We need a cordless robotic cleaner for the floors of small private pools. It's for a large pool-equipment brand that sells through DIY chains. They'd take 40,000 a year, and we sit down over price every spring, so it has to start cheap to build and leave us room to get cheaper. It goes on the lower-middle shelf: cost comes before refinement, but returns for leaks would eat the whole margin.

The owner drops it in, it cleans a flat floor of up to 45 m² by itself for 90 minutes, turns back at walls and doesn't keep to one track. It works in chlorinated water down to 3 m, IP68, and lies in the sun between runs. It should hold 4.5 litres of wet leaves and grit, catch sand down to a quarter of a millimetre, keep its dirt when it's lifted out, let the water go, and open for emptying without tools. People fetch it with a hook on a pool pole, so the handle must take 100 N. Somebody will also lift it by its side, so allow 50 N upward at the outermost point there. It mustn't run out of the water. Dry and empty it should stay under 4.5 kg, and it has to fit their carton space of 520 x 500 x 360 mm.

Their safety file fixes a 7.4 V lithium supply and 18 W running. It charges from the 8.4 V, 2 A adaptor they already stock, whose plug takes two 3 mm pins 8 mm apart. We're a plastics moulding and assembly shop. Our moulds can have slides but no unscrewing cores, and assembly is by hand with screwdrivers and small presses. We don't weld plastics, and there's nobody to adjust units one by one.

# The design

**What the brief comes to**

- Energy: 18 W x 1.5 h = 27 Wh.
- Lifting: about 3.9 kg of robot and 4.5 kg of wet debris weigh about 82 N, so the 100 N at the handle is a real load.
- Depth: 3 m of water is 0.3 bar on everything that must stay dry.
- x runs along the body, z is height above the pool floor, and the centre is x = y = 0.

**1. One motor both sucks and drives.** Driven wheels would need the pump motor plus at least one more, each with a shaft sealed against 0.3 bar. Instead the pump's outlet is a jet that pushes the robot along on four free wheels. That leaves one motor and one shaft seal. Water enters a 34 x 116 mm mouth in the floor, passes the debris well and the filter, and reaches the impeller through a 22 mm inlet.

The nozzle is about 27 x 13 mm = 350 mm². At an estimated 60 L/min the water leaves at 2.8 m/s, which gives 2.8 N. The jet carries only about 4 W of the 18 W; a simple, roomy volute is the price of cheap moulds. The motor is rated 0.031 N m at 4,000 rpm and 2.7 A, and I expect 2.4 A.

**2. Turning back at a wall without a sensor or a second motor.** A servo on the nozzle would add another drive and wall sensing. I let the whole pump head swivel and slant the nozzle 25°, so the jet's line passes 38 mm from the swivel's axis. 2.8 N x 38 mm = 0.11 N m always tries to turn the head.

A side flap stops it. While the robot moves, drag holds the flap down and its toe rests on a horn on the cover. At a wall the flap rises, the head turns half a turn and meets the second horn. The flap is PP, lighter than water, and swings 45°. The swivel is a plain acetal ring. With friction of 0.2 at 62 mm radius, 0.11 N m turns the head against up to about 9 N on the ring. No wire crosses the joint, since battery and board ride in the head.

**3. Not following one track.** The rear axle pivots in one wall and slides in a slot in the other, so wheel drag shifts it at each reversal. It runs from -3° to a stop at 0, 3 or 6°, set by a locking pin. With axles 270 mm apart, the paths curve at about 5.2 m one way and 2.6 m the other at the widest setting.

**4. Grip under water.** Two stainless bars of 0.25 kg trim the robot to about 6 N under water, half on each axle. The jet's side push is 2.8 x sin 25° = 1.2 N and acts 87 mm from the centre, so the nearer axle takes 1.2 x 222/270 = 1.0 N on 3 N of load. That needs friction of 0.33, which is tight for PP on wet tile. Three fins at each end straighten the jet and give part of the push back. Tipping is safe: 2.5 N x 158 mm = 0.40 N m, against 6 N x 135 mm = 0.81 N m. But that moment can take 0.40 / 0.27 = 1.5 N off the same axle, which would then need friction of 0.67. The robot may slip sideways as it starts; it needs tyres with more grip or heavier trim bars before release, and that is to be tested.

**5. Room for 4.5 L.** A flat screen on the tray's ledge would leave only the well below it, about 3 L. A domed filter adds 356 x 158 x 46 mm = 2.6 L and gives roughly 0.08 m² of mesh. The mesh is 180 micron stainless. The flange has no gasket; ribs on the cover hold it down, and fine grit may creep past. An ASA flap, heavier than water, shuts the mouth when the pump stops. A meshed drain window with a silicone flap lets the water out. A hard drain plate would leave gaps of 0.3 mm at its sides, enough for sand of 0.25 mm, so it has a soft TPE lip on its sides and foot, which is squeezed by 0.1 mm at each side.

**6. Keeping 0.3 bar out of the head.** The dry room's floor is 2.5 mm ASA, about 140 mm across. As a freely supported disc it would see 1.24 x 0.03 x (70/2.5)² = 29 MPa, for 90 minutes at a time. A 4 mm steel disc, screwed down on it near the edge, stiffens it and offsets the head's buoyancy with its 0.42 kg.

The main O-ring has a 2.5 mm cord in a 1.9 mm gap, a squeeze of 24%. Four pins pass the wall, two for charging and two that sense water, each with its own O-ring. The switch is a magnet over a reed switch, so it needs no hole. The motor runs only with the slider on and both contacts wet.

The motor's 7 W of loss at rated load goes through a die-cast mount and the steel disc into the pool. At an estimated 4 K/W it runs 28 K above the water.

**7. Battery.** One string of two 3.5 Ah cells holds 25.9 Wh, short of 27. Four 2 Ah cells as 2S2P, 4 Ah, would hold 29.6 Wh: 4 / 2.4 = 1.67 h when new. But once such a pack had lost more than a tenth of its capacity, it would miss 90 minutes. So the four cells are 2.6 Ah ones of the same size, 5.2 Ah and 38.5 Wh in all: worn to 80% and at 2.7 A, they still give 5.2 x 0.8 / 2.7 = 1.54 h. They may cost more and take longer to charge.

**8. Opening and lifting.** Two side latches hold cover to base. Their hooks bear almost above the hinge pins, so lifting doesn't swing them open. The handle stands 85 mm off centre, along the body when the head is parked. A level pull of 100 N pries the cover about its far end and puts 100 x 305 / 241 = 127 N on two of the four hooks, 63 N each. On hooks of 16 x 2.2 mm, loaded at the tip, that would be 63 x 14.6 / 12.9 = 71 MPa, more than ASA bears. A latch wall of 2.5 mm, which carries the same bending down to the hinge, would see 63 x 17 / 16.7 = 64 MPa. A broken hook could drop the base and its debris on someone's feet, so hooks and wall are 4 mm thick: 63 x 13 / 42.7 = 19 MPa in the hooks and 63 x 16.2 / 42.7 = 24 MPa in the wall, over a hook's width and without the rib that each hook has on top. With the head turned askew, a single hook can take more still. The askew pull has yet to be worked out, and the thick roots may leave sink marks on the latch. Once the robot hangs freely it tilts, and the hooks share the load more evenly. The bumpers sit on the latches, so lifting by a bumper presses its latch shut.

**How the main families are made**

- Body, cover, head, volute and latches: ASA, injection moulded, for sun and chlorine. Slides form wheel wells, handle window and the latches' pin holes; the base's holes for the same pins are drilled.
- Wheels, bumpers and filter frame: PP. The frame is moulded onto its mesh.
- Running parts (swivel ring, screw plate, rollers, clips): acetal. The thread that holds the head is three short lengths in the volute, formed through windows, and a split mould forms its mate. No core unscrews.
- Squeegees and port cap: TPE. So is the drain plate's lip, a second shot in the plate's mould. Drain flap: pressed silicone.
- Motor mount: die-cast A380. Head weight: stamped, zinc-plated S235, inside the dry room.
- Hinge pins and contacts: headed 316. Stub axles: grooved 316 rod. Rear axle: turned 316. Trim weights: sawn 316 bar.
- Bought: motor, pack, meshes, seals, magnet, reed switch, lamp, screws, washers, nuts, solder tags and the impeller's E-clip.

**Leads.** All are short and inside the dry room. No two plugs are alike, and loops beside the pack let the shell lift off far enough to unplug.

**Assembly**

1. Base: stub axles, grip marker, squeegees, rollers, drain flap, strainer, mouth flap, trim weights, rear axle, locking pin, filter.
2. Shell: pins with O-rings, nuts and tags, lens, lamp, reed switch, slider, strip, port cap.
3. Head: seal, steel disc, motor on its mount, board, cradle, battery. Plug in the leads and close with six screws. Then impeller, volute and side flap.
4. Cover: fin decks, horns, swivel ring, head, screw plate from below.
5. Cover onto base, then latches with bumpers, then wheels.

For service, the latches open the tray by hand, the screw plate frees the head by hand, and eleven screws open the way to the battery: five in the volute, then six in the shell.

**Check against the brief**

The model doesn't have the soft lip that the filter's flange needs.

- Carton: met, 462 x 440 x 320 mm over loops, bumpers and switch knob, against 520 x 500 x 360 mm.
- Under 4.5 kg: met on an estimate of 3.9 kg; to be weighed.
- 7.4 V: met. 18 W: to be tested; the expected 2.4 A gives 17.8 W, but the motor's rated 2.7 A would be 20 W, and a full pack at 8.4 V drives it harder still. The controller must hold it to 18 W, which isn't provided for yet.
- 90 minutes: to be tested. A new pack of 5.2 Ah lasts 2.17 h at 2.4 A and 1.93 h at 2.7 A; worn to 80%, it lasts 1.54 h at 2.7 A.
- 45 m²: to be tested. The squeegees gather a 154 mm strip, so one pass in 90 minutes needs 0.054 m/s; I expect about 0.2.
- Turning at walls and changing track: to be tested. The flap's balance of drag and lift is the least certain point and has yet to be calculated; two seats on the blade can take floats.
- 4.5 L: to be tested by filling; estimate above 5 L.
- Sand of 0.25 mm: met by the mesh with its 0.18 mm openings, but missed round the filter's flange, which lies hard on hard and may let it creep past. The flange needs a soft TPE lip, at the cost of a second shot in the mould. Its shape has to be worked out: it must follow the wheel wells, latch recesses and hook eyes, hold against the pump's pull and still let the latches close by hand. Beside the drain plate a lip closes the gaps; both joints are to be tested.
- Keeps dirt, drains, opens without tools: provided for; the flaps are to be tested.
- IP68 at 3 m: to be tested. The head's sloping cheeks, 2.5 mm thick and about 85 mm across, are the next weak place, and the lens over the lamp's hole seals only by its glue. As a freely supported disc a cheek would see 1.24 x 0.03 x (42.5/2.5)² = 11 MPa; its creep has to be worked out, and a glue chosen that lasts in pool water.
- 100 N at the handle: to be tested, after the askew pull is worked out; the latches' hooks and the wall below them are the weak places.
- 50 N at the side: to be tested. A catch 12 mm wide with 0.6 mm of bite keeps the bumper from sliding up off its mount. At the bumper's tip the load also bends the mount with 50 N x 60 mm = 3 N m; the strength of mount and catch must be calculated first.
- Doesn't run dry: provided for by the two contacts; to be tested.
- Adaptor: 3 mm pins 8 mm apart, as asked; whether the plug's body enters the 14 x 16 mm port is to be tested, and the port sized from the plug's drawing, which we must ask for.
- Chlorine and sun: ASA and 316 suit them, but PP needs a UV-stabilised grade, and chlorine attacks acetal, the nylon wheel washers and the shaft seal's NBR, so resistant grades or other materials must be found; ageing to be tested. How hot the pack gets in the sun must be checked against its cells' limit.
- No unscrewing cores, no welded plastics: met.
- Hand assembly: screwdrivers and small presses do it, apart from eight nuts, four glued pieces and the soldered leads; no unit needs adjusting.
- Price: not costed; neither a cheap start nor room to get cheaper is shown until it is.

design.py (build123d, millimetres) builds the pieces and their assembly, and ends with product, the parts list, where each made piece names the folder of its shop programs. Its other words: bodies: what moves as one, the first standing still; joins: how the copies of a body hold; joints: a tree, each at 0 in the pose drawn; after: joints that move first; holds_by: the pair that keeps a setting, or hand, or load; flexible: thin and springy; stops: copies that meet at the end of a range; rolls: how it runs on the floor; cables: drawn only; order: each copy with the way it comes from, and how far; show: about six seconds of the product at work; slack: loose by nature, but captive; along: threaded on before the wire is fixed; bends: pressed aside as the other moves; limbs: a latch, tab or flap that bends as part of its piece; carries: the load of its use; yearly: how many are made in a year; spec: the ratings, loads, sizes and flows of such a product; drives: what moves each axis. Part 1 of 4:

FILE: design.py
"""Cordless jet-driven pool floor cleaner: a wheeled debris tray with a filter, and a swivelling pump head whose jet pushes it."""
import functools
import math

from build123d import *


def tan(degrees):
    return math.tan(math.radians(degrees))


def polar(radius, degrees):
    return radius * math.cos(math.radians(degrees)), radius * math.sin(math.radians(degrees))


def both(half):
    """Completes an outline that is symmetric about its second axis."""
    return [*half, *((-u, *rest) for u, *rest in reversed(half) if u)]


def paired(half):
    """Completes an outline that is symmetric about its first axis."""
    return [*half, *((u, -v, *rest) for u, v, *rest in reversed(half) if v)]


def oblong(u0, u1, v0, v1, radius=0):
    return [(u0, v0, radius), (u1, v0, radius), (u1, v1, radius), (u0, v1, radius)]


def spun(corners, degrees, about=(0, 0)):
    """An outline turned about the origin, then moved."""
    c, s = polar(1, degrees)
    return [(about[0] + u * c - v * s, about[1] + u * s + v * c, *rest) for u, v, *rest in corners]


# The steering axle is at +x, the drain at -x. Outlines are lists of corners (u, v) or (u, v, radius).
WALL = 2.5
DRAFT = 1
PLAY = 0.3  # between mouldings that move on each other
ROOT_R, RIB_ROOT_R = WALL / 2, WALL / 4  # inside corners between walls, and at ribs or beside a piece that lies close
BURIED = 0.05  # a cove that is drawn on its own has its flanks this far inside the walls
SHUT_OFF = 5  # the lean of faces where steel shuts on steel in a mould
GATE_ROOM = 0.6  # a relief for the vestige of the next piece's gate
SIDES = (1, -1)
QUARTERS = [(i, j) for i in SIDES for j in SIDES]

# Thread-forming screws ST2.9
SCREW_D, SCREW_HEAD_D, SCREW_HEAD_H = 2.9, 5.5, 2.4
SCREW_SHORT, SCREW_MID = 9.5, 13
PILOT_D, CLEAR_D, BOSS_D = 2.3, 3.2, 6.4

# Body in plan, and the seam between cover and base
HALF_LENGTH, HALF_WIDTH = 224, 157.5
FLANK_START, FLANK_END = (53, HALF_WIDTH), (211, 97.5)
PLAN_QUARTER = [(HALF_LENGTH, 52, 90), (*FLANK_END, 20), (*FLANK_START, 45)]
PLAN = paired(both(PLAN_QUARTER))
FLANK_ANGLE = math.degrees(math.atan2(FLANK_START[1] - FLANK_END[1], FLANK_END[0] - FLANK_START[0]))
SEAM_Z, NOSE_SEAM_Z = 70, 87
NOSE_SEAM = [(93, 0), (93, SEAM_Z), (86, SEAM_Z + 0.5, 8), (58, NOSE_SEAM_Z, 6)]
NOSE_X = 204
ARCH_X, ARCH_Z, ARCH_R, ARCH_FLARE = 128, 41.5, 78, (30, 6)

# Top cover
DECK_Z, DECK_R = 146, 490
SHOULDER = [(0, 182.4, 540), (185, 100.2, 298)]  # y, height and radius of the two arcs that it spans
CHEEK = [(118, 137), (175, 46.5)]  # the steep face round each latch, (y, z)
FENDER_R = 86.5
FENDER = [(FENDER_R, 30), (FENDER_R, -19, 14), (58, -46)]  # radius against the distance from the flank
CREASES = [(60, 80, 143), (40, 128, 122)]
FENDER_BLEND, CREASE_R, EDGE_R = 7, 12, 3
COLLAR_R, COLLAR_Z, COLLAR_BORE_R, COLLAR_FOOT_Z = 66, 147.5, 57.5, 136
COVER_GATE_R, COVER_GATE_D = 62, 4  # on the collar
RECESS_HALF, RECESS_Y = 32.5, 130.5
CATCH_Y, CATCH_Z = 146, SEAM_Z + WALL  # the ledge that the latch rides on
TOOTH_Y, TOOTH_L, TOOTH_H, TOOTH_HALF = 136, 4, 1.3, 4
LIP_T, LIP_W, LIP_LEAD = 1.4, 4.7, (2.2, 2.6)  # ribs that lead the cover into the base and hold the filter's rim down
LIPS = [((16, 128.4), 90, SEAM_Z), ((41, 155), 90, SEAM_Z), ((213.6, 79.1), 16, 76), ((221.4, 31), 0, NOSE_SEAM_Z)]  # spot inside the base's wall, the way out, and the seam's height there
PILLARS, PILLAR_Y, PILLAR_T = (72, 120, 168), (90.5, 97), 1.2  # do the same along the wheel wells
AIR_HOLE_D, COLLAR_AIR_HOLE = 2, (63, 27)
TOP_AIR_HOLE = (0, 69)  # under the head's rim, where the deck is highest, so that no air stays under it
EYE_WELL = paired([(209, 14.5, 2), (220, 7.5, 2)])
EYE = paired([(212, 8.5, 1), (219, 5, 1)])
EYE_FLOOR_Z = NOSE_SEAM_Z + WALL
HORN_POCKET, HORN_FLOOR_Z, HORN_SCREW = oblong(-11, 11, 89, 119, 2), 122, (0, 99)
COVER_ROOTS = [(47, 47, 144), (36, 144, 92), (14, 104, 133)]  # rounded corners: round the collar, and inside at a latch's recess and a horn's pocket
HORN_GATE = oblong(-2.5, 2.5, 115.5, 118.9)  # the relief under the horn's gate
FIN_PLATE = paired([(121, 36, 4), (99, 38, 3), (99, 53, 3), (199, 44, 10)])
FIN_PLATE_T = 2
FIN_SCREWS = [(140, 22), (140, -22)]
FIN_SEAT_Z = 118.5

# Fin deck: the jet runs between its fins and over its wing
WING, WING_ROOT, WING_RISE = oblong(122, 204, -44.5, 44.5, 5), (112, 133), 8.7
STRUT_X = 153
STRUT_VENT, STRUT_VENT_AT = oblong(-6, 6, -1.5, 1.5, 1), (33, 129)
GUSSETS, GUSSET = (-20, 20), [(151, 119.5), (188, 107), (169, 126), (177, 141.5), (151, 137.5)]
KEEL_RIB = [(151, 116), (181, 108), (151, 124)]  # low, between the gussets
WING_ROOTS = [(141, 44, 125), *((x, y + side, z) for x, z in ((170, 115), (167, 139)) for y in GUSSETS for side in SIDES), *((x - BOSS_D / 2, y, 134) for x, y in FIN_SCREWS)]  # rounded: strut, gussets, bosses
VENT_HOOD, VENT_HOOD_L = oblong(-8, 8, -3.5, 3.5, 2.5), 4
FIN = [(126.5, 134), (131, 188, 3), (168, 194, 34), (200, 145)]
FIN_T, FIN_ROW = (3.2, 1.9), (-40, 0, 40)

# Stop horn, which the toe on the side flap's heel meets; outlines are (y, z)
HORN_SLOPE = [(125, 126.3), (80, 146.6)]
HORN, HORN_T = [(97, 137), (118.4, 128), (117.9, 159, 6), (108.5, 158, 1.5), (103, 143, 12)], (4.8, 3.8)
HORN_BRACE, HORN_BRACE_TOP, HORN_BRACE_Z = oblong(-8, 8, 110, 113.5), oblong(-1.5, 1.5, 110.5, 113), (130.5, 153)

# Base
FLOOR_Z = 12
BELLY = [(143, FLOOR_Z, 9), (158.8, 42, 45), (163, 140)]  # (y, z)
KEEL = [(112, FLOOR_Z, 200), (208.5, 32, 7), (226, 68, 30), (229, 145)]  # (x, z)
WELL_X, WELL_Z, WELL_R, WELL_Y, WELL_ROUND, WELL_LEAN, WELL_EDGE_R = 129, 50, 63, 100, 18, 1.5, 4
LEDGE_Z, LEDGE_W, FLANGE_PLAY, RIM_T = 65, 2.4, 0.6, 2  # the filter's flange lies on it all round, inside the thinner wall above it
GRIP = both([(87, 24), (58, LEDGE_Z - WALL, 5)])  # the recess under each end, (y, z)
GRIP_BACK, GRIP_DEEPER = [(182, 22), (201, 66)], 7  # its back wall (x, z), and how much deeper it is at the carrying end
DRAIN_WINDOW = oblong(-50, 50, 37, 53, 3)
DRAIN_X, DRAIN_HALF, DRAIN_T, DRAIN_FOOT_Z = -176, 55.5, 2, 29.5
DRAIN_CHEEK_Y, DRAIN_PLAY = 56.2, 0.3  # the cheeks that the drain plate stands between
DRAIN_LIP, DRAIN_LIP_PRESS = 1, 0.1  # the plate's soft edge, and how far each cheek squeezes it
DRAIN_PEGS, PEG_D, PEG_L, PEG_BARB = [(-205, y) for y in (-39, -13, 13, 39)], 3.6, 5, 0.2
LOOP_HALF, LOOP_OUT, LOOP_Z, LOOP_WEBS, RIB_T = 26, 7, 73, (-6, 6), 1.8  # the loops at the ends take a brush or a rake
MOUTH, MOUTH_Z = oblong(-17, 17, -58, 58, 4), 30
FLAP_AXIS_X, FLAP_T, TRUNNION_D, SADDLE_Y, FLAP_OPEN = 30, 2, 4, 41, 70
FLAP_AXIS_Z = MOUTH_Z + FLAP_T / 2
SADDLE_Z = FLAP_AXIS_Z + TRUNNION_D / 2 + PLAY
KEEPER_X, EAR_Y, EAR_W, EAR_TAIL = FLAP_AXIS_X + 5.4, 31, 12, 12
SQUEEGEE_AT, SQUEEGEE_TURN, SQUEEGEE_L, SQUEEGEE_T, SQUEEGEE_DEEP = (66, 66), 22, 60, 3, 6
# Two weights trim the robot to about 6 N under water, half on each axle, so that its wheels hold against the side push of the jet
WEIGHT, WEIGHT_X, WEIGHT_Y, WEIGHT_HOLES, WEIGHT_HOLE_D = (90, 30, 12), -12, 104, (-30, 30), 7
WEIGHT_BOSS_Z = FLOOR_Z + WALL + WEIGHT[2] - PLAY
ROLLER_AT, ROLLER_D, ROLLER_W = (187, 91, 32), 25, 7
DOWEL_D, DOWEL_HEAD_D, DOWEL_GRIP = 3, 4, 0.05  # each pin is pressed in until the cone under its knurled head seats
ROLLER_PIN_L, ROLLER_PIN_HEAD, ROLLER_PIN_Y = 20, 7.5, 104
LATCH_PIN_L, LATCH_PIN_HEAD, DOWEL_CONE = 42.5, 26.5, 0.3
# Corners of the debris well that are rounded: at the chimney, the axle's channel, the latches' recesses and the wheel wells
WELL_ROOTS = [(-19, 0, 14), (121, 0, 17), (159, 5, 24), (0, 126, 14), (0, -126, 14),
              *((i * x, j * y, z) for x, y, z in ((37, 152, 50), (60, 149, 48), (188, 101, 49)) for i, j in QUARTERS)]
GRIP_ROOTS = [(175, 0, 27), (-182, 0, 29)]
LEDGE_ROOTS = [*((i * WELL_X, j * WELL_Y, LEDGE_Z) for i, j in QUARTERS), *((0, side * 128, LEDGE_Z) for side in SIDES)]
LATCH_AXIS, LATCH_PIN_X = (140.5, 20.5), 63  # (y, z)

# Axles: the rear one pivots in the far wall and slides in a slot of the near one
WHEEL_R, AXLE_X, AXLE_D, BOSS_Y = 53, 135, 8, 120
PIVOT_Y, SKEW, SKEW_RANGE = 101, 6, (-3, 9)
STUB_L, STUB_BOSS_D, STUB_RIB_R = 52, 14, 27
LOCK_D, LOCK_SETTINGS, LOCK_BOSS_Z = 8, {0: -39, 3: -47, SKEW: -55}, LEDGE_Z + 6  # skew and y of each hole

# Side latch and bumper; outlines are (y, z)
LATCH_HALF, LATCH_T, LATCH_LIP, KNUCKLE_D = 32, 4, 4, 8
LATCH_FACE = [(147.2, LATCH_AXIS[1]), (157.5, 39, 45), (157, 72, 6), (144.5, 92.5)]
LATCH_SLITS, LATCH_SLIT = (-13, 13), (2, 29)
HOOK_Y, HOOK_X, HOOK_T = 139, (13, 29), 4
TONGUE_Y, TONGUE_T, TONGUE_HALF, TONGUE_ROOT_Y = 133, 1.6, 9, 150
MOUNT_HALF, MOUNT_Z, MOUNT_GAP, MOUNT_Y = 23, (52, 65), (160, 164), 167
MOUNT_RIB_X, MOUNT_RIB_TOP_Z, BUMPER_VENT_Z = 27, 71, 79
SLIT_W, SLIT_LEAN = 2, 3  # in the bumper's back
BUMPER_Y, BUMPER_Z, BUMPER_R, BUMPER_L = 160, 50.5, 40, 60
BARB, BARB_HALF, BARB_ARM_T = 0.7, 6, 1.6
BUMPER_GROOVES, BUMPER_GROOVE_W, BUMPER_GROOVE_DEEP = [166.5 + 8.3 * k for k in range(6)], 4.6, 6
BUMPER_WEBS_AT = 0.72  # of the dome's radius in each groove

# Wheel, along its own axis from the inner edge of the rim
TYRE = [(51.2, 0), (53.5, 18, 60), (51, 33.5, 5), (46.5, 37)]  # (radius, width)
WHEEL_W, CROWN_AT, RIM_BORE_R, WEB_Z = TYRE[-1][1], 18, 48.9, 26
TREAD_COUNT, TREAD_R, TREAD_WIDE, TREAD_NARROW = 27, 50.4, 3.4, 1.3
HUB_R, HUB_Z, SPOKES = 6.8, -1, 6
DISC_R, DISC_T, DISC_FACE_Z, DISC_HUB_R, DISC_HUB_Z, DISC_VEE_Z = 42.3, 1.8, 33.5, 18.5, 35.5, 38
LUGS, LUG = (0, 120, 240), paired([(34, 2.6, 1.5), (46, 12)])
CATCH_TOP_Z, CATCH_BARB = WEB_Z + 3, 0.5
DISC_VEE, DISC_VENT = paired([(-2, 8, 1.5), (33, 25.5)]), (10, 0)
DISC_RING, DISC_RIM_T, LUG_VENT = (15, 16.2, 0.5), 1.2, (39.5, 1.5)  # groove round the hub: radii and depth; rim round the clip's post; air hole in each lug
CLIP_POST, CLIP_T = paired([(-13.5, 0, 0.6), (-4.4, 5.2, 0.6)]), 2
CLIP = paired([(-14, 5, 3), (-4, 9, 3), (7, 8, 2)])
GROOVE_D, GROOVE_W, AXLE_TIP = 6.4, 2.4, 2
WASHER = (8.4, 16, 1.6)
FRONT_WHEEL_Y = BOSS_Y + 3
REAR_WHEELS = (24, -228)  # along the axle from its pivot
AXLE_PAST = WEB_Z + GROOVE_W + AXLE_TIP

# Filter
DOME, DOME_Z, DOME_R, DOME_DRAFT, DOME_ROUND = oblong(-186, 186, -87, 87, 30), 122, 640, 12, 17
FLANGE_T, FRAME_T, MESH_T = 2, 2, 0.3
DOME_RIBS, DOME_RIB_W, DOME_RING_R, DOME_BAND_Z, DOME_POST_X = (-150, -80, 0, 80, 150), 6, 46, 73, 80

# Flaps, strainer, squeegees and locking pin
MOUTH_FLAP = oblong(-21, 21, -62, 62, 6)
DRAIN_FLAP, DRAIN_FLAP_T, DRAIN_FLAP_LIP = both([(76, 31, 2), (54, LEDGE_Z - WALL)]), 1.5, 9
DRAIN_TOP_Z, DRAIN_ROOF, DRAIN_FRAME, DRAIN_BARS = LEDGE_Z, 18, 6, (-25, 0, 25)
SQUEEGEE_TIP_Z, SQUEEGEE_BLADE_T, SQUEEGEE_BARB = 2, 1.4, 0.35
LOCK_L, LOCK_RING_R, LOCK_SLIT, LOCK_BARB = 23, 10, (1.7, 2.7), 0.45
MARKER_T, MARKER_TOP_Z = 1.5, EYE_FLOOR_Z + 2

# Head, drawn with its nozzle toward -x and then turned
HEAD_TURN = 60
HEAD_R, HEAD_SEAM_Z, HEAD_LEAN, HEAD_LEDGE_Z = 77.5, 172, 10, 181
NOSE_FRONT, NOSE_TOP_Z = -87, 185
NOSE = paired([(NOSE_FRONT, 20.5, 2), (-50, 57.5)])
TOWER, TOWER_DRAFT = [(-60, 0, 80), (-54, -67, 40), (90, -16.5), (90, 16.5), (-54, 67, 40)], 3
CREST, CREST_R, TOWER_TOP_R = (-51, 184), 126, 118.5  # arcs about one line across the head
TOWER_ROUND, HUMP_BLEND, LEDGE_ROUND = 2.5, 2, 1.5
FACET = [(59.5, 226), (16, 319)]  # the flat on each cheek, (y, z)
SPINE_HALF, SPINE_ROUND = 17, 3
SPINE_UNDER = [(-166, 253.5), (-123, 207), (-80, 181)]  # under the handle, (x, z)
SPINE_TIP_R = 9
WINDOW = [(-140, 242, 6), (-58.5, 191, 9), (-53, 293, 9), (-109, 281.5, 104)]
WINDOW_WEB = [(-104, 214), (-58, 186), (-54, 256), (-68, 210, 32)]
CHANNEL, CHANNEL_Z = oblong(-153.5, -53.5, -11.6, 11.6, 3), 246
HUMP = [(28, 43.5), (80, 19)]  # (y, radius)
HUMP_Z, HUMP_SLOT = 178, (3, 65.5, 188)
NOSE_VENTS, NOSE_VENT = (-9, 0, 9), (3, 7)
PRY_SLOTS = (0, 45, -45, 135, -135)
SHELL_SCREWS, SHELL_BOSS_D, STUD_Z = [polar(64.5, a) for a in range(30, 360, 60)], 7.6, 187
STUD_WEB, LEDGE_DIMPLES = [(54, 31), (50.5, 24)], [polar(58, 42), polar(69, 141)]  # the dimples are blind, since the dry room lies under them
PLATE_BOSS_D, SHELL_SEAT_Z = 9.2, 167.7
SEAL_CORD, SEAL_BORE_R, SEAL_SPIGOT_R, SEAL_ROOM = 2.5, 74.7, 72.8, 3.2
SEAL_LEAD, SEAL_LEAD_ANGLE = 2.2, 20  # the shell's mouth is wider than the ring, which lies above it on a shoulder of the motor plate
SEAL_Z = HEAD_SEAM_Z + SEAL_LEAD
ROOM_R = SEAL_SPIGOT_R + 2 * PLAY
SCREW_RING = (3, 1.5)  # an O-ring round each screw of the dry room

# Crest: strip, slider, lamp, contacts and charging port
# Corners of the shell that are rounded: at the web in the handle's window, in the handle's foot, and under the ledge
SHELL_ROOTS = [(x, side * y, z) for x, y, z in ((-57, 1, 228), (-82, 1, 206), (-61, 13, 196), (52, 32, 178), (-60, 32, 178), (-74, 23, 178)) for side in SIDES]
STRIP, STRIP_R, STRIP_T = oblong(-157, -12, -11.5, 11.5, 4), 124, 2.6
STRIP_SCREWS = [(-18, 302), (-146, 257)]  # x and the height of the seat's underside
STRIP_POCKET_D = BOSS_D + 3.2  # for the seat that lies over the dry room
HOUSING = [(-92, 296), (-89, 303), (-75, 316.3, 18), (-26, 316.3, 14), (-14, 304), (-14, 296)]
SLIDER_X, SLIDER_L, SLIDER_HALF, SLIDER_Z, SLIDER_TRAVEL = -70, 22, 7.4, (309, 313.8), 14
SLIDER_LEAF, SLIDER_PIP_X, SLIDER_PIP_D, SLIDER_PIP_Y = (13.8, 1.25, 1.5), SLIDER_X + SLIDER_L - 1.5, 2, 7.5  # length, thickness and room of each leaf
NOTCH_DEEP, NOTCH_FLANK = 0.5, 30  # the pips click into the housing at both ends of the travel, still bent in by 0.3, and leave it at about 4 N
SLIDER_MARK = oblong(-64, -52.5, -3, 3, 2.8)
KNOB, KNOB_Z = oblong(-68, -62, -5.5, 5.5, 1), 320
MAGNET, MAGNET_X, MAGNET_Z, MAGNET_LIP = (6, 3), -54, 309.6, 0.15
REED_AT, REED = (MAGNET_X + SLIDER_TRAVEL, 4, 303.5), (3.3, 14, 3.3)  # one blade lies under the magnet's pole
CONTACT_AT, CONTACT_Z, CONTACT_BOSS_Z, PIN_BOSS_D = (-38, 19.5), 302.6, 293, 7.8
PIN_D, PIN_HEAD_D, PIN_HEAD_H = 3, 6, 1.4
PIN_RING, PIN_GLAND_D, PIN_GLAND_DEEP, PIN_LEAD = (3, 1), 4.5, 2.2, (0.3, 0.8)  # an O-ring under the head of each pin, and its lead-in
PIN_KNURL_D, PIN_THREAD_D, PIN_PITCH, PIN_RUN_OUT, PIN_STUD_L = 2.7, 2.5, 0.45, 1, 3.7  # knurl and thread are smaller than the ring's bore
PIN_NUT_AF, PIN_NUT_H = 5, 1.25  # one nut holds the pin, and a second locks the lead's tag on it
TAG_HOLE_D, TAG_RING_D, TAG_T, TAG_W, TAG_EYE_X, TAG_EYE_D = 2.7, 4.8, 0.3, 2.5, 8.75, 1.4
LENS, LENS_X, LENS_FLOOR_Z, GLUE_GAP = oblong(-8, -2, -7, 7, 2.8), -5, 296.5, 0.2
LENS_GATE_Y = 5.3  # under the lens's foot
PORT, PORT_FLOOR_Z, PORT_PINS = oblong(4, 18, -8, 8, 3), 284, [(10, 4), (10, -4)]
PORT_PIN_UP, PORT_BOSS_Z = 7, 278
CAP, CAP_T, CAP_PLUG, CAP_BEAD = oblong(1, 22, -10.5, 10.5, 5), 2.6, 4, 0.25
STRAP, STRAP_HALF, STRAP_T = [(19, 290.2), (45, 276), (59, 249)], 2.5, 1.5
ANCHOR_X, ANCHOR_FLOOR_Z, ANCHOR_D = 57.5, 239.5, 4
BUTTON_R, BUTTON_H, BUTTON_Z = 8, 5.5, 247  # the strap ends in a dome over its peg
CAP_TAB = [(-1, 304.5), (0.8, 305), (5, 299.5), (1.5, 299.5)]  # for a fingernail, (x, z)
PACK_RIBS, PACK_STOP = (-10, 10), oblong(2.3, 3.7, -5, 5)  # the stop keeps the battery off the charging pins
TAG_BARRIER = oblong(15, 20, -0.6, 0.6)  # keeps the tags of the two charging pins apart

# Motor plate and pump
PLATE_FOOT_Z, PLATE_Z, SPIGOT_TOP_Z = 161, 165, 178.2
VOLUTE_Z, VOLUTE_FOOT_R = 149.5, 74.5
NOZZLE, NOZZLE_TURN = (-16, 14), 25  # its sides at the nose, and its slant: the jet misses the swivel's axis, and so turns the head
NOZZLE_WALLS = [(x, NOZZLE[side] - (x - NOSE_FRONT) * tan(NOZZLE_TURN), r) for side, x, r in ((0, -30, 30), (0, -92, 0), (1, -92, 0), (1, -33, 1.5))]
SPIRAL = [(-36, 38, 30), (40, 38, 36), (41, -43, 37), *NOZZLE_WALLS]
SPIRAL_T, INLET_D, CHEEK_END_X = 2, 22, -79
VOLUTE_DRAINS, VOLUTE_DRAIN_W = [side * a for side in SIDES for a in (9, 60, 120)], 2.6
VOLUTE_SCREWS, VOLUTE_SEAT_Z = [polar(68.5, a) for a in (-108, -45, 0, 45, 108)], 154.5
VOLUTE_OPEN, VOLUTE_OPEN_W = (-45, 45), 7.5  # these screws' pockets open through the rim
NECK_R, NECK_Z = 55.4, COLLAR_FOOT_Z - 0.4
THREAD_D, THREAD_PITCH, THREAD_DEEP, THREAD_TURNS, THREAD_Z = 106, 4, 1.4, 2, NECK_Z + 2
THREAD_LUGS, THREAD_LUG_ARC = (13, 133, 253), 24  # the neck carries three lengths of thread, each under a window
SCREW_PLATE_R, SCREW_PLATE_TOP_Z, NIB_H = 63, 148, 0.2
RING_R, RING_SLEEVE_Z, RING_LEAD = 67.5, 140, 1  # the lead-in clears the root of the volute's neck
IMPELLER_D, IMPELLER_Z, IMPELLER_HUB_D, IMPELLER_HUB_Z = 32, (153, 164), 8, 156.6  # 60 L/min and 3 N of thrust at 2.4 A
BLADE, BLADES, BLADE_T = [polar(9.5, 0), polar(12, 37), polar((IMPELLER_D - 1.5) / 2, 75)], 4, 1.5
E_CLIP, E_CLIP_Z = (2.3, 6, 0.6), 155.8  # DIN 6799: groove, outside, thickness
HEAD_WEIGHT_R, HEAD_WEIGHT_T, HEAD_WEIGHT_EYE_D = 69.5, 4, 33  # takes the dry room's lift off the swivel, and backs its floor against 3 m of water
HEAD_WEIGHT_SCREWS, HEAD_WEIGHT_HOLE_D, HEAD_WEIGHT_ROOM = [polar(61, a) for a in (-135, -65, 65, 135)], 4, 1.4
SHAFT_SEAL = (3.175, 10, 4)

MOTOR_Z, MOTOR_D, MOTOR_L, MOTOR_CAP, MOTOR_TABS = 176.5, 35.8, 50, 7, 6
MOTOR_PILOT, MOTOR_SCREW_Y, SHAFT_D, SHAFT_L, SHAFT_FLAT, SHAFT_FLAT_L = (13, 4.5), 12.5, 3.175, 22, 0.4, 9.5
MOTOR_SCREW_L, MOTOR_THREAD_L, WAVE_WASHER = 6, 3, (3.2, 7, 0.5)
MOUNT_SCREWS = [(i * 14, j * 29) for i, j in QUARTERS]
MOTOR_MOUNT, MOUNT_FOOT = paired([(-42, 32, 5), (-22, 38.5, 20), (23.5, 38.5, 8)]), oblong(-22, 22, -37, 37, 8)
CAST_FILLET, CAST_PILOT_D = 0.6, 2.5
BOARD, BOARD_AT, BOARD_T, BOARD_HOLES = (30, 60), (-36, 0, 184), 1.6, (-26, 26)
# No lead fits another's socket: battery JST VH 3, motor VH 2, charging XH 2, water contacts PH 3, reed switch PH 2, lamp ZH 2
SOCKETS = {"J1": (9, -8, 3.96), "J2": (9, 5, 3.96), "J3": (10, 15.7, 2.5), "J4": (-11, 3, 2), "J5": (-11, 10.2, 2), "D3": (-11, -6.2, 1.5)}  # x, y of pin 1, and pitch
PACK, PACK_AT = (68, 37, 37), (-12, 0, 235)  # 2S2P of 18650 cells, with protection and thermistor
PACK_EDGE_R = 1.5  # where its sleeve shrinks over the ends
CRADLE_T, CRADLE_RIM, CRADLE_LEG_HALF, CRADLE_LEG_TOP_HALF = 2, 12, 19, 22
PAD, PAD_X, PAD_SQUEEZE = (30, 24, 5), -27, 1.5

# Side flap, drawn level about its own axis
FLAP_Z, FLAP_REST, FLAP_SWING = 163, 30, 45
FLAP_BOSS_D, FLAP_BOSS_Y, FLAP_SPIGOT_D, FLAP_SPIGOT_Y = 16, -84, 9, -99
FLAP_HUB_D, FLAP_HUB_Y, FLAP_DOG, FLAP_DOG_L = 15, -106, 30, 4
BLADE_OUTLINE = [(-4.5, -86), (-40, -77, 12), (-58, -55, 14), (-100, -48, 60), (-150, -30, 8), (-156, -107, 58), (-4.5, -118.5)]
FLAP_BLADE_T, FLAP_RINGS, FLAP_RING_D = 1.6, [(-139, -46), (-119, -54)], 14
HEEL = oblong(-6.2, -3.7, -118.5, -105)
HEEL_Z = (-12, 6)
TOE = [(-6.5, -1), (-5.2, -1.5), (-5.2, -8), (-10, -8)]  # (x, z) with the flap down, when it meets the horn squarely
FLAP_PIN = (4, 22, 6.4, 1.5)  # shank, length, head
FLAP_PIN_Y = FLAP_SPIGOT_Y - WALL - 2 * PLAY  # under its head when its tip stands on the floor of its hole, which leaves the flap its end play

WHEEL_TURNS = (108, 0, 250, 0)

FRONT = Plane.YZ  # outlines (y, z), pushed along x
SIDE = Plane.XZ  # outlines (x, z), pushed along -y
CUT, KEEP, APART = Mode.SUBTRACT, Mode.INTERSECT, Mode.PRIVATE
O = (0, 0)


def outline(corners, inset=0):
    """The face inside an outline with rounded corners, drawn in by inset."""
    points = [Vector(c[0], c[1]) for c in corners]
    sense = math.copysign(1, sum(a.cross(b).Z for a, b in zip(points, points[1:] + points[:1])))
    bends = []
    for corner, before, here, after in zip(corners, points[-1:] + points[:-1], points, points[1:] + points[:1]):
        come, go = (here - before).normalized(), (after - here).normalized()
        half_turn = math.atan2(come.cross(go).Z, come.dot(go)) / 2
        left = Vector(-come.Y - go.Y, come.X + go.X).normalized()
        here += left * (sense * inset / math.cos(half_turn))
        radius = max(corner[2] - math.copysign(1, half_turn) * sense * inset, 0.3) if corner[2:] and corner[2] else 0
        reach, bulge = radius * abs(math.tan(half_turn)), math.copysign(radius / math.cos(half_turn) - radius, half_turn)
        bends.append((here - come * reach, here + left * bulge, here + go * reach))
    edges = []
    for (start, middle, end), following in zip(bends, bends[1:] + bends[:1]):
        if start != end:
            edges.append(Edge.make_three_point_arc(start, middle, end))
        edges.append(Edge.make_line(end, following[0]))
    return Face(Wire(edges))


def pad(corners, start, end, draft=0, inset=0, plane=Plane.XY, mode=Mode.ADD, to=None):
    """Extrudes an outline from start to end, narrowing by draft on the way, or lofts it to a second outline."""
    first = plane.offset(start).from_local_coords(outline(corners, inset))
    if not draft and not to:
        return extrude(first, end - start, dir=plane.z_dir, mode=mode)
    last = plane.offset(end).from_local_coords(outline(to or corners, inset + abs(end - start) * tan(draft)))
    return loft([first, last], ruled=True, mode=mode)


def dished(corners, floor, mouth, draft=0, inset=0, radius=ROOT_R, mode=Mode.ADD):
    """A pad along z whose first face has a rounded rim: the shape of a pocket with no sharp corner at its floor."""
    with BuildPart(mode=APART) as shape:
        pad(corners, floor, mouth, draft, inset)
        fillet(shape.edges().group_by(Axis.Z)[0 if floor < mouth else -1], radius)
    return add(shape.part, mode=mode) if mode != APART else shape.part


def turned(corners, plane=Plane.XY, inset=0, mode=Mode.ADD):
    """Revolves an outline (radius, height) about the plane's normal."""
    section = Plane(plane.origin, plane.x_dir, -plane.y_dir).from_local_coords(outline(corners, inset))
    return revolve(section, Axis(plane.origin, plane.z_dir), mode=mode)


def post(at, d, start, end, draft=0, plane=Plane.XY, mode=Mode.ADD):
    """A round boss or hole, d across at start, narrowing by draft toward end."""
    there = plane.shift_origin(plane.from_local_coords((*at, 0)))
    return turned([(0, start), (d / 2, start), (d / 2 - abs(end - start) * tan(draft), end), (0, end)], there, mode=mode)


def pilot(at, mouth, floor, mode=CUT):
    """The cored hole for a thread-forming screw, with its lead-in."""
    r, down = PILOT_D / 2 + 0.05, math.copysign(0.6, floor - mouth)
    return turned([(0, mouth), (r + 0.5, mouth), (r, mouth + down), (r - abs(floor - mouth) * tan(0.6), floor), (0, floor)], Plane(origin=(*at, 0)), mode=mode)


def drum(centre, radius, half=200, mode=Mode.ADD):
    """A cylinder across the product, about (x, z)."""
    return turned(oblong(0, radius, -half, half), Plane((centre[0], 0, centre[1]), (0, 0, -1), (0, 1, 0)), mode=mode)


def nearest(edges, spots):
    """For each spot, the edge whose middle lies nearest to it."""
    middles = [(edge @ 0.5, edge) for edge in edges if edge.length > 1]
    return [min(middles, key=lambda pair: (pair[0] - spot).length)[1] for spot in spots]


def ends(shape):
    return [shape, shape.rotate(Axis.Z, 180)]


def flanks(shape):
    return [shape, shape.mirror(Plane.XZ)]


def quarters(shape):
    return [copy for flank in flanks(shape) for copy in ends(flank)]


def across(x, z):
    """A plane on a line across the product; it faces +y, its first axis is x and its second -z."""
    return Plane((x, 0, z), (1, 0, 0), (0, 1, 0))


def deck_z(x, below=0):
    return DECK_Z - DECK_R + math.sqrt((DECK_R - below) ** 2 - x * x)


def deck(below=0, mode=Mode.ADD):
    """What lies under the arched middle of the cover."""
    return drum((0, DECK_Z - DECK_R), DECK_R - below, mode=mode)


def arch_plane():
    """On the flank of the body at +x +y, in the middle of the wheel arch, facing out."""
    y = FLANK_START[1] - (ARCH_X - FLANK_START[0]) * tan(FLANK_ANGLE)
    return Plane((ARCH_X, y, ARCH_Z), (0, 0, -1), (*polar(1, 90 - FLANK_ANGLE), 0))


@functools.cache
def under_seam(depth):
    """All that lies under the seam; its arches reach depth in from the flanks."""
    wall = arch_plane()
    with BuildPart() as arch:
        with BuildSketch(Plane(wall.origin, wall.y_dir, wall.z_dir).offset(-depth)) as curve:
            Circle(ARCH_R)
            Rectangle(2 * ARCH_R + 40, 2 * (SEAM_Z - ARCH_Z))
            for end, flare in zip((-1, 0), ARCH_FLARE):
                level = [v for v in curve.vertices() if abs(v.Y - SEAM_Z + ARCH_Z) < 0.01 and abs(v.X) < ARCH_R]
                fillet(sorted(level, key=lambda v: v.X)[end], flare)
        extrude(amount=depth + 20)
    nose = pad(both(NOSE_SEAM), NOSE_X, HALF_LENGTH + 20, plane=FRONT, mode=Mode.PRIVATE)
    with BuildPart() as seam:
        pad(oblong(-260, 260, -200, 200), -60, SEAM_Z)
        add([*quarters(arch.part), *ends(nose)])
    return seam.part


@functools.cache
def hood(inset):
    """A quarter of the cover's sculpted body, drawn in by inset: deck, shoulder, cheek and fender."""
    reach, wall = HALF_LENGTH + 16, arch_plane()
    leaning = Plane(wall.origin, wall.x_dir + wall.z_dir * tan(DRAFT), wall.z_dir - wall.x_dir * tan(DRAFT))
    with BuildPart() as fender:
        turned([(0, FENDER[0][1]), *((r - inset, s, *(e - inset for e in edge)) for r, s, *edge in FENDER), (0, FENDER[-1][1])], leaning)
        split(bisect_by=Plane.XY.offset(SEAM_Z - 20))
    with BuildPart() as hull:
        for y, top, radius in SHOULDER:
            with BuildSketch(SIDE.offset(-y)):
                with BuildLine():
                    low = top - radius + math.sqrt((radius - inset * 1.2) ** 2 - reach ** 2)
                    ThreePointArc((-reach, low), (0, top - inset * 1.1), (reach, low))
                    Polyline((reach, low), (reach, -100), (-reach, -100), (-reach, low))
                make_face()
        loft(ruled=True)
        pad([(-20, -20), (CHEEK[1][0], -20), *CHEEK[::-1], (CHEEK[0][0], 190), (-20, 190)], -260, 260, inset=inset, plane=FRONT, mode=KEEP)
        deck(inset, mode=KEEP)
        pad(oblong(0, reach - 5, -10, 200), SEAM_Z - 20, 200, mode=KEEP)
        fillet([hull.edges().sort_by_distance(spot)[0] for spot in CREASES], CREASE_R - inset)
        add(fender.part)
        fillet([e for e in hull.edges(Select.NEW) if e.center().Z > SEAM_Z - 19], FENDER_BLEND + inset)
        pad(PLAN, SEAM_Z - 10, DECK_Z + 10, DRAFT, inset - 0.3, mode=KEEP)
        skirt = [f for f in hull.faces() if abs(f.normal_at().Z - tan(DRAFT)) < 0.003]
        fillet([e for f in skirt for e in f.edges() if min(v.Z for v in e.vertices()) > SEAM_Z - 9], max(EDGE_R - inset, ROOT_R))
    return hull.part


@functools.cache
def cover_skin(inset):
    """The hood with its collar, and with the pockets for latches, horns, fin decks and hook eyes."""
    with BuildPart() as fin_seat:
        pad(FIN_PLATE, 90, DECK_Z + 5, -DRAFT / 2, -inset)
        deck(FIN_PLATE_T + inset, mode=CUT)
    recess = dished(oblong(-RECESS_HALF, RECESS_HALF, RECESS_Y, 190, 2), CATCH_Z - 2 * inset, DECK_Z, -2, -inset, mode=APART)
    eye_well = pad(EYE_WELL, EYE_FLOOR_Z - inset * 0.9, DECK_Z - 30, -8, -inset, mode=APART)
    horn_pocket = pad(HORN_POCKET, HORN_FLOOR_Z - inset, DECK_Z + 5, -DRAFT, -inset, mode=APART)
    collar = turned([(0, COLLAR_FOOT_Z), (COLLAR_R - inset + 0.2, COLLAR_FOOT_Z), (COLLAR_R - inset, COLLAR_Z - inset, inset / 2), (0, COLLAR_Z - inset)], mode=APART)
    with BuildPart() as skin:
        add(hood(inset))
        add(collar & Box(300, 300, 300, align=Align.MIN, mode=APART))
        add([fin_seat.part, recess, eye_well, horn_pocket], mode=CUT)
    return skin.part


@functools.cache
def filter_holders():
    """The cover's ribs and pillars. Their feet stand on the filter's flange, 30 to 65 apart."""
    foot, (wide, high) = LEDGE_Z + FLANGE_T, LIP_LEAD
    with BuildPart() as holders:
        for spot, angle, seam in LIPS:
            face = -PLAY + (seam - foot) * tan(DRAFT)
            section = [(-LIP_W, foot), (-PLAY - wide, foot), (-PLAY, foot + high), (face, seam + 0.4), (WALL, seam + 0.4), (WALL, DECK_Z), (-LIP_W - 2, DECK_Z)]
            rib = pad(oblong(-10, 10, -LIP_T / 2, LIP_T / 2), foot, DECK_Z, -DRAFT / 2, mode=APART) & pad(section, -5, 5, plane=SIDE, mode=APART)
            add(rib.moved(Pos(*spot) * Rot(0, 0, angle)))
        for x in PILLARS:
            pad(oblong(x - PILLAR_T / 2, x + PILLAR_T / 2, *PILLAR_Y), foot, DECK_Z, -DRAFT / 2)
            pad(oblong(x - 3, x + 3, PILLAR_Y[0] + 1, PILLAR_Y[0] + 1 + PILLAR_T), foot, DECK_Z, -DRAFT / 2)
    return holders.part


@functools.cache
def cover_quarter():
    with BuildPart() as inside:
        sleeve, roof = COLLAR_BORE_R + WALL, COLLAR_Z - WALL
        turned([(0, COLLAR_FOOT_Z), (sleeve, COLLAR_FOOT_Z), (sleeve + 0.2, roof, ROOT_R), (COLLAR_R, roof), (COLLAR_R, DECK_Z + 5), (0, DECK_Z + 5)])
        post(FIN_SCREWS[0], 8, FIN_SEAT_Z, FIN_SEAT_Z + 10, -DRAFT)
        add(filter_holders())
    with BuildPart() as openings:
        pad(oblong(-RECESS_HALF + 0.1, RECESS_HALF - 0.1, CATCH_Y, 190), SEAM_Z - 5, CATCH_Z + 1)
        pad([(CATCH_Y - 5, CATCH_Z), (CATCH_Y + 1, CATCH_Z - 1), (CATCH_Y + 1, CATCH_Z + 1)], -RECESS_HALF + 0.1, RECESS_HALF - 0.1, plane=FRONT)
        pad(EYE, NOSE_SEAM_Z - 2, EYE_FLOOR_Z + 1)
        post(HORN_SCREW, CLEAR_D, HORN_FLOOR_Z - 5, HORN_FLOOR_Z + 1)
        pad(HORN_GATE, HORN_FLOOR_Z - GATE_ROOM, HORN_FLOOR_Z + 0.1, -DRAFT)
        post(FIN_SCREWS[0], CLEAR_D, FIN_SEAT_Z - 1, DECK_Z)
        for spot in (COLLAR_AIR_HOLE, TOP_AIR_HOLE):
            post(spot, AIR_HOLE_D, COLLAR_FOOT_Z, COLLAR_Z, -DRAFT)
    with BuildPart() as cover:
        add(cover_skin(0))
        add(cover_skin(WALL) - inside.part, mode=CUT)
        fillet(nearest(cover.edges(), COVER_ROOTS), ROOT_R)
        add(under_seam(8) - filter_holders(), mode=CUT)
        pad([(TOOTH_Y, CATCH_Z), (TOOTH_Y + TOOTH_L, CATCH_Z), (TOOTH_Y + 1.5, CATCH_Z + TOOTH_H), (TOOTH_Y + 0.9, CATCH_Z + TOOTH_H)], 0, TOOTH_HALF, plane=FRONT)
        add(openings.part, mode=CUT)
        turned([(0, COLLAR_FOOT_Z - 1), (COLLAR_BORE_R, COLLAR_FOOT_Z - 1), (COLLAR_BORE_R + 0.15, COLLAR_Z - 0.6), (COLLAR_BORE_R + 1.3, COLLAR_Z + 0.6), (0, COLLAR_Z + 0.6)], mode=CUT)
    return cover.part


@functools.cache
def make_top_cover():
    with BuildPart() as cover:
        add(cover_quarter())
        mirror(about=Plane.YZ)
        mirror(about=Plane.XZ)
    return cover.part


def wing_z(x):
    return WING_ROOT[1] + (x - WING_ROOT[0]) * tan(WING_RISE)


def fin_room(inset=0):
    """The hollow under the wing's root."""
    with BuildPart() as room:
        pad(oblong(WING[0][0] + WALL, STRUT_X - WALL, WING[0][1] + WALL, WING[2][1] - WALL, 2), 112, 142, DRAFT, inset)
        pad([(110, 100), (160, 100), (160, wing_z(160) - WALL), (110, wing_z(110) - WALL)], -60, 60, inset=inset, plane=SIDE, mode=KEEP)
        fillet(room.faces().sort_by(Axis.Z)[-1].edges(), ROOT_R)
    return room.part


@functools.cache
def make_fin_deck():
    tip = WING[1][0] + 2
    with BuildPart() as wing:
        pad([(110, 110), (STRUT_X + 22, 110), (STRUT_X + 22, deck_z(STRUT_X + 22) - 0.5), (STRUT_X, deck_z(STRUT_X) - 0.2, 6), (STRUT_X, wing_z(STRUT_X) - WALL, 5),
             (tip, wing_z(tip) - WALL), (tip, wing_z(tip)), (110, wing_z(110))], -60, 60, plane=SIDE)
        pad(WING, 115, 155, DRAFT, mode=KEEP)
        for y, shape in (*((y, GUSSET) for y in GUSSETS), (0, KEEL_RIB)):
            add(pad(oblong(y - 1.3, y + 1.3, 105, 150), STRUT_X - 2, tip, 0.6, plane=FRONT, mode=APART) & pad(shape, -60, 60, plane=SIDE, mode=APART))
        for side in SIDES:
            pad(spun(VENT_HOOD, 0, (side * STRUT_VENT_AT[0], STRUT_VENT_AT[1])), STRUT_X - 1, STRUT_X + VENT_HOOD_L, 3, plane=FRONT)
        deck(FIN_PLATE_T / 2, mode=CUT)
    with BuildPart() as fin:
        pad(FIN, -3, 3, plane=SIDE)
        pad(both([(FIN_T[0] / 2, FIN[0][1] - 2), (FIN_T[1] / 2, FIN[2][1] + 2)]), 100, 220, plane=FRONT, mode=KEEP)
    with BuildPart() as fins:
        pad(FIN_PLATE, 90, DECK_Z, inset=0.2)
        deck(mode=KEEP)
        add(wing.part)
        with Locations(*[(0, y, 0) for y in FIN_ROW]):
            add(fin.part)
        fillet(fins.edges(Select.NEW), ROOT_R)
        add(fin_room() - [post(spot, BOSS_D, 112, 142, -DRAFT / 2, mode=APART) for spot in FIN_SCREWS], mode=CUT)
        deck(FIN_PLATE_T, mode=CUT)
        for spot in FIN_SCREWS:
            pilot(spot, deck_z(spot[0], FIN_PLATE_T) - 1.5, wing_z(spot[0]) - WALL)
        for side in SIDES:  # air escapes here
            pad(spun(STRUT_VENT, 0, (side * STRUT_VENT_AT[0], STRUT_VENT_AT[1])), STRUT_X - WALL - 1, STRUT_X + VENT_HOOD_L + 1, -DRAFT, plane=FRONT, mode=CUT)
        fillet(nearest(fins.edges(), WING_ROOTS), RIB_ROOT_R)
    return fins.part


@functools.cache
def make_stop_horn():
    with BuildPart() as blade:
        pad(HORN, -5, 5, plane=FRONT)
        pad(both([(HORN_T[0] / 2, HORN_FLOOR_Z), (HORN_T[1] / 2, HORN[2][1] + 1)]), -130, -80, plane=SIDE, mode=KEEP)
    with BuildPart() as horn:
        pad(HORN_POCKET, HORN_FLOOR_Z, DECK_Z + 5, DRAFT / 2, 0.1)
        pad([(80, 110), (125, 110), *HORN_SLOPE], -20, 20, plane=FRONT, mode=KEEP)
        add(blade.part)
        pad(HORN_BRACE, HORN_BRACE_Z[0], HORN_BRACE_Z[1], to=HORN_BRACE_TOP)
        with BuildPart(mode=CUT):
            pad(HORN_POCKET, HORN_FLOOR_Z - 1, DECK_Z + 5, DRAFT, 2)
            pad([(80, 110), (125, 110), *HORN_SLOPE], -20, 20, inset=2, plane=FRONT, mode=KEEP)
            post(HORN_SCREW, BOSS_D, HORN_FLOOR_Z - 2, DECK_Z, -DRAFT, mode=CUT)
        pilot(HORN_SCREW, HORN_FLOOR_Z, HORN_FLOOR_Z + 12)
    return horn.part


def axle_x(y, skew):
    return AXLE_X + (PIVOT_Y - y) * tan(skew)


def lock_spot(skew):
    """Where the locking pin stands if the axle is to stop at that skew."""
    y = LOCK_SETTINGS[skew]
    return axle_x(y, skew) + (AXLE_D + LOCK_D) / 2 / math.cos(math.radians(skew)), y


@functools.cache
def wheel_well(grow):
    """The well at +x +y. Its back wall leans, so that the core draws from the other side."""
    back = Plane((WELL_X, WELL_Y - grow, WELL_Z), (-1, 0, 0), (0, *polar(1, -WELL_LEAN)))
    with BuildPart() as well:
        pad(both([(WELL_R + 3, -80), (WELL_R - 1.5, WELL_R - 1, WELL_R - 5)]), 0, 75, -WELL_LEAN - DRAFT, -grow, back)
        fillet([e for e in well.faces().sort_by(Axis.Y)[0].edges() if e.center().Z > -20], WELL_ROUND + grow)
    return well.part


def eye_shaft(grow):
    """Runs up from the grip at +x to the cover's hook eye."""
    return pad(EYE, 130, 50, -DRAFT, 0.75 - grow, mode=APART)


@functools.cache
def tub(inset):
    """The base as far as the filter's flange follows it."""
    top = 125 + inset
    recess = pad(oblong(-RECESS_HALF, RECESS_HALF, RECESS_Y, 190, 2), 130, 0, -DRAFT, 1 - inset, mode=APART)
    eye = eye_shaft(inset)
    with BuildPart() as body:
        pad(PLAN, top, 0, DRAFT, inset - 0.5 - inset * tan(DRAFT))
        pad(both(BELLY), -250, 250, inset=inset, plane=FRONT, mode=KEEP)
        pad(both(KEEL), -200, 200, inset=inset, plane=SIDE, mode=KEEP)
        add(quarters(wheel_well(inset)), mode=CUT)
        fillet(body.edges(Select.NEW), WELL_EDGE_R - inset)
        add([*ends(recess), *ends(eye)], mode=CUT)
    return body.part


def squeegee_line(i, j, length, thick):
    return spun(oblong(-length / 2, length / 2, -thick / 2, thick / 2), i * j * SQUEEGEE_TURN, (i * SQUEEGEE_AT[0], j * SQUEEGEE_AT[1]))


def grip_back(grow=0):
    """All that lies outside the sloping back wall of the grip at +x."""
    return pad([*GRIP_BACK, (260, GRIP_BACK[1][1]), (260, GRIP_BACK[0][1])], -100, 100, inset=-grow, plane=SIDE, mode=APART)


def grip(grow=0, deeper=0):
    """The recess under the end at +x."""
    with BuildPart(mode=APART) as recess:
        pad(GRIP, 160, 250, inset=-grow, plane=FRONT)
        add(grip_back(grow).moved(Pos(-deeper, 0, 0)), mode=KEEP)
        fillet(recess.faces().sort_by(Axis.X)[0].edges().sort_by(Axis.Z)[1:], ROOT_R + grow)
    return recess.part


def axle_channel(inset):
    """The plan of the rear axle's channel; seen from inside the base, it runs on into the wheel wells."""
    half, room = WELL_Y - WALL - 1.3, AXLE_D / 2 + 1.5
    corners = [(axle_x(half, 0) - room, half), (axle_x(-half, SKEW_RANGE[0]) - room, -half), (axle_x(-half, SKEW_RANGE[1]) + room, -half), (axle_x(half, 0) + room + 1, half)]
    return [(u, v + math.copysign(inset * 2, v), 1.5) for u, v in corners]

@functools.cache
def tray(inset):
    """The tub with all that is let into its underside."""
    x, y, z = ROLLER_AT
    pocket = oblong(x - ROLLER_D / 2 - 1, x + ROLLER_D / 2 + 1, y - ROLLER_W / 2 - 0.4, y + ROLLER_W / 2 + 0.4)
    pocket = dished(pocket, z + ROLLER_D / 2 + 1.5 + inset, 10, -DRAFT / 2, -inset, mode=APART)
    channel = dished(axle_channel(inset), LEDGE_Z - WALL + inset, 5, -DRAFT / 2, -inset, ROOT_R + inset, APART)
    slots = [dished(squeegee_line(i, j, SQUEEGEE_L, SQUEEGEE_T), FLOOR_Z + SQUEEGEE_DEEP + inset * 0.8, 5, -DRAFT / 2, -inset * 0.8, RIB_ROOT_R + inset * 0.8, APART) for i, j in QUARTERS]
    with BuildPart() as body:
        add(tub(inset))
        add(slots, mode=CUT)
        if inset:
            fillet(body.edges(Select.NEW), ROOT_R)
        add([grip(inset, GRIP_DEEPER), grip(inset).rotate(Axis.Z, 180)], mode=CUT)
        if inset:
            fillet(nearest(body.edges(), GRIP_ROOTS), ROOT_R)
        add([*quarters(pocket), channel], mode=CUT)
    return body.part


def axle_ways():
    """The pivot hole and the slot of the rear axle, each from inside the channel out through its boss."""
    r, inner = AXLE_D / 2 + 0.15, WELL_Y - 6
    low, high = (axle_x(-BOSS_Y, a) - AXLE_X + s * AXLE_D / 2 / math.cos(math.radians(a)) for a, s in zip(SKEW_RANGE, (-1, 1)))
    pivot = (oblong(-r - 0.5, r + 0.5, -r, r, r - 0.2), oblong(-r - 3.4, r + 1.6, -r - 0.2, r + 0.2, r - 0.2))
    throat = axle_x(-inner, SKEW_RANGE[1]) - AXLE_X + r + 1  # the slot's end leans with the axle, and so stays inside the channel's wall
    slot = (oblong(low + 0.3, throat, -r, r, r - 0.2), oblong(low, high, -r - 0.2, r + 0.2, r - 0.2))
    return (pivot, inner, BOSS_Y), (slot, -inner, -BOSS_Y)


def axle_holes():
    ways = [pad(first, start, end + math.copysign(0.01, end), plane=across(AXLE_X, WHEEL_R), to=last, mode=APART) for (first, last), start, end in axle_ways()]
    return [*ways, *flanks(post(O, AXLE_D - 0.06, BOSS_Y + 1, WELL_Y + 0.5, plane=across(-AXLE_X, WHEEL_R), mode=APART))]


def stepped_hole(plane, floor, seat, mouth):
    """For a hinge pin, whose head ends at seat."""
    small, large = (DOWEL_D - DOWEL_GRIP) / 2, (DOWEL_HEAD_D - DOWEL_GRIP) / 2
    return turned([(0, floor), (small, floor), (small, seat - DOWEL_CONE), (large, seat), (large, mouth), (0, mouth)], plane, mode=APART)


def roller_holes():
    x, y, z = ROLLER_AT
    return quarters(stepped_hole(across(x, z), ROLLER_PIN_Y - ROLLER_PIN_L - 0.5, ROLLER_PIN_Y - ROLLER_PIN_HEAD, y + 25))


def latch_pin_holes():
    return quarters(stepped_hole(FRONT.shift_origin((0, *LATCH_AXIS)), RECESS_HALF - 1, LATCH_PIN_X - LATCH_PIN_HEAD, LATCH_PIN_X + 5))


def drain_window():
    return pad(DRAIN_WINDOW, -255, -178, plane=FRONT, mode=APART) & grip_back(WALL + 0.5).rotate(Axis.Z, 180)


def ledge():
    """A shoulder inside the tub, which runs out into the leaning walls below."""
    step, lean = RIM_T + LEDGE_W, -0.6
    well = spun(both([(WELL_R - 0.8, WELL_Y + 0.4, WELL_ROUND), (WELL_R + 3.5, 2 * WELL_Y)]), 0, (WELL_X, 0))
    with BuildPart() as shoulder:
        pad(oblong(-240, 240, -170, 170), FLOOR_Z, LEDGE_Z)
        pad(PLAN, LEDGE_Z, FLOOR_Z, -lean, step + 0.5, mode=CUT)
        add(quarters(pad(well, LEDGE_Z, FLOOR_Z, lean, -step, mode=APART)))
        add(ends(pad(oblong(-RECESS_HALF, RECESS_HALF, RECESS_Y, 160, 2), LEDGE_Z, FLOOR_Z, lean, -step, mode=APART)))
    return shoulder.part


def well_coves():
    """They round the corners where the axle's channel and the rising floor meet the shoulders along the wheel wells."""
    face, top, lean = WELL_Y + 0.4 - RIM_T - LEDGE_W + BURIED, LEDGE_Z - WALL - ROOT_R, -0.6
    shoulder = pad(oblong(105, 172, face, face + 3), LEDGE_Z, FLOOR_Z, lean, mode=APART)
    with BuildPart() as channel:
        add(flanks(shoulder))
        pad(axle_channel(WALL), LEDGE_Z, FLOOR_Z, -DRAFT / 2, BURIED - WALL)
        fillet([e for e in channel.edges(Select.NEW) if e.length > 50 and abs(e.center().Y) < face and e.center().X < 150], ROOT_R)
        pad(oblong(110, 150, -WELL_Y, WELL_Y), FLOOR_Z, top, mode=KEEP)
    with BuildPart() as floor:
        pad(oblong(120, 171, face - 5, face + 2), FLOOR_Z + 1, LEDGE_Z - 1)
        pad(both(KEEL), -200, 200, inset=WALL - BURIED, plane=SIDE, mode=CUT)
        add(shoulder)
        fillet([e for e in floor.edges(Select.NEW) if abs(e.tangent_at().X) > 0.9 and e.center().Z > FLOOR_Z + WALL], ROOT_R)
    return [channel.part, *quarters(floor.part)]


@functools.cache
def base_furniture():
    with BuildPart() as inside:
        pad(MOUTH, MOUTH_Z, FLOOR_Z, -DRAFT, -WALL + 0.3)
        for side in SIDES:
            pad(oblong(FLAP_AXIS_X - 4.5, FLAP_AXIS_X + 4, side * SADDLE_Y - 1.6, side * SADDLE_Y + 1.6), SADDLE_Z, FLOOR_Z, -DRAFT / 2)
            post((KEEPER_X, side * SADDLE_Y), BOSS_D, SADDLE_Z, FLOOR_Z, -DRAFT / 2)
            top, toe = spun([(TRUNNION_D, -FLAP_T / 2), (EAR_TAIL + 7, -FLAP_T / 2)], -FLAP_OPEN, (FLAP_AXIS_X, FLAP_AXIS_Z))
            slope = pad([top, toe, (top[0] - 6.5, toe[1]), (top[0] - 6, top[1])], -60, 60, plane=SIDE, mode=APART)  # the flat of the flap's tail lies on it when open
            add(pad(oblong(0, 60, side * EAR_Y - 0.9, side * EAR_Y + 0.9), MOUTH_Z, FLOOR_Z, -DRAFT / 2, mode=APART) & slope)
            for x in WEIGHT_HOLES:
                post((WEIGHT_X + x, side * WEIGHT_Y), BOSS_D, WEIGHT_BOSS_Z, FLOOR_Z, -DRAFT / 2)
            cheek = side * DRAIN_CHEEK_Y
            with BuildPart() as rib:
                pad(oblong(-203, DRAIN_X + 3.2, cheek, cheek + side * 1.5), LEDGE_Z, FLOOR_Z + 8, -DRAFT / 2)
                add(grip_back(WALL - BURIED).rotate(Axis.Z, 180) & pad(oblong(-205, -175, cheek - side * 2, cheek + side * 3.5), DRAIN_FOOT_Z - 2, LEDGE_Z - 3.5, mode=APART))
                fillet([e for e in rib.edges(Select.NEW) if e.length > 30 and 0.2 < abs(e.tangent_at().X) < 0.6], RIB_ROOT_R)
            for x, z in ((DRAIN_X - 2.2, DRAIN_TOP_Z - DRAIN_T - DRAIN_PLAY), (DRAIN_X + 2.2, LEDGE_Z)):  # the outer guide ends under the drain plate's roof
                pad(oblong(x - 0.65, x + 0.65, cheek - side * 4, cheek + side), z, FLOOR_Z + 8, -DRAFT / 2)
        for i, j in QUARTERS:  # ties each roller's pocket to the wheel well
            pad(oblong(i * (ROLLER_AT[0] - ROLLER_D / 2 - 2), i * (ROLLER_AT[0] - 2.5), j * (WELL_Y - 4), j * (WELL_Y + 1.5)), ROLLER_AT[2] + ROLLER_D / 2 + 3.5, FLOOR_Z + 8, -DRAFT)
        for side in SIDES:  # ties each hook eye's shaft to the nose
            pad(oblong(side * (EYE[1][0] + 1), side * HALF_LENGTH, -EYE[1][1] - 1, EYE[1][1] + 1), NOSE_SEAM_Z + 1, LEDGE_Z - 1, -DRAFT / 2)
        pad(oblong(DRAIN_X - 1.8, DRAIN_X + 1.8, -DRAIN_HALF - 1, DRAIN_HALF + 1), DRAIN_FOOT_Z, FLOOR_Z + 8, -DRAFT)
        for skew in LOCK_SETTINGS:
            post(lock_spot(skew), LOCK_D + 2 * WALL, LOCK_BOSS_Z, LEDGE_Z - 1, -DRAFT)
    with BuildPart() as furniture:
        add(inside.part)
        with BuildPart(mode=CUT):
            r = TRUNNION_D / 2 + 0.2
            saddle = [(FLAP_AXIS_X - r, FLAP_AXIS_Z - r, r - 0.1), (FLAP_AXIS_X + r, FLAP_AXIS_Z - r, r - 0.1), (FLAP_AXIS_X + r + 0.1, SADDLE_Z + 1), (FLAP_AXIS_X - r - 0.1, SADDLE_Z + 1)]
            for side in SIDES:
                pad(saddle, side * SADDLE_Y - 4, side * SADDLE_Y + 4, plane=SIDE)
                pilot((KEEPER_X, side * SADDLE_Y), SADDLE_Z, FLOOR_Z + WALL + 4, Mode.ADD)
                for x in WEIGHT_HOLES:
                    pilot((WEIGHT_X + x, side * WEIGHT_Y), WEIGHT_BOSS_Z, FLOOR_Z + WALL + 1, Mode.ADD)
    return furniture.part
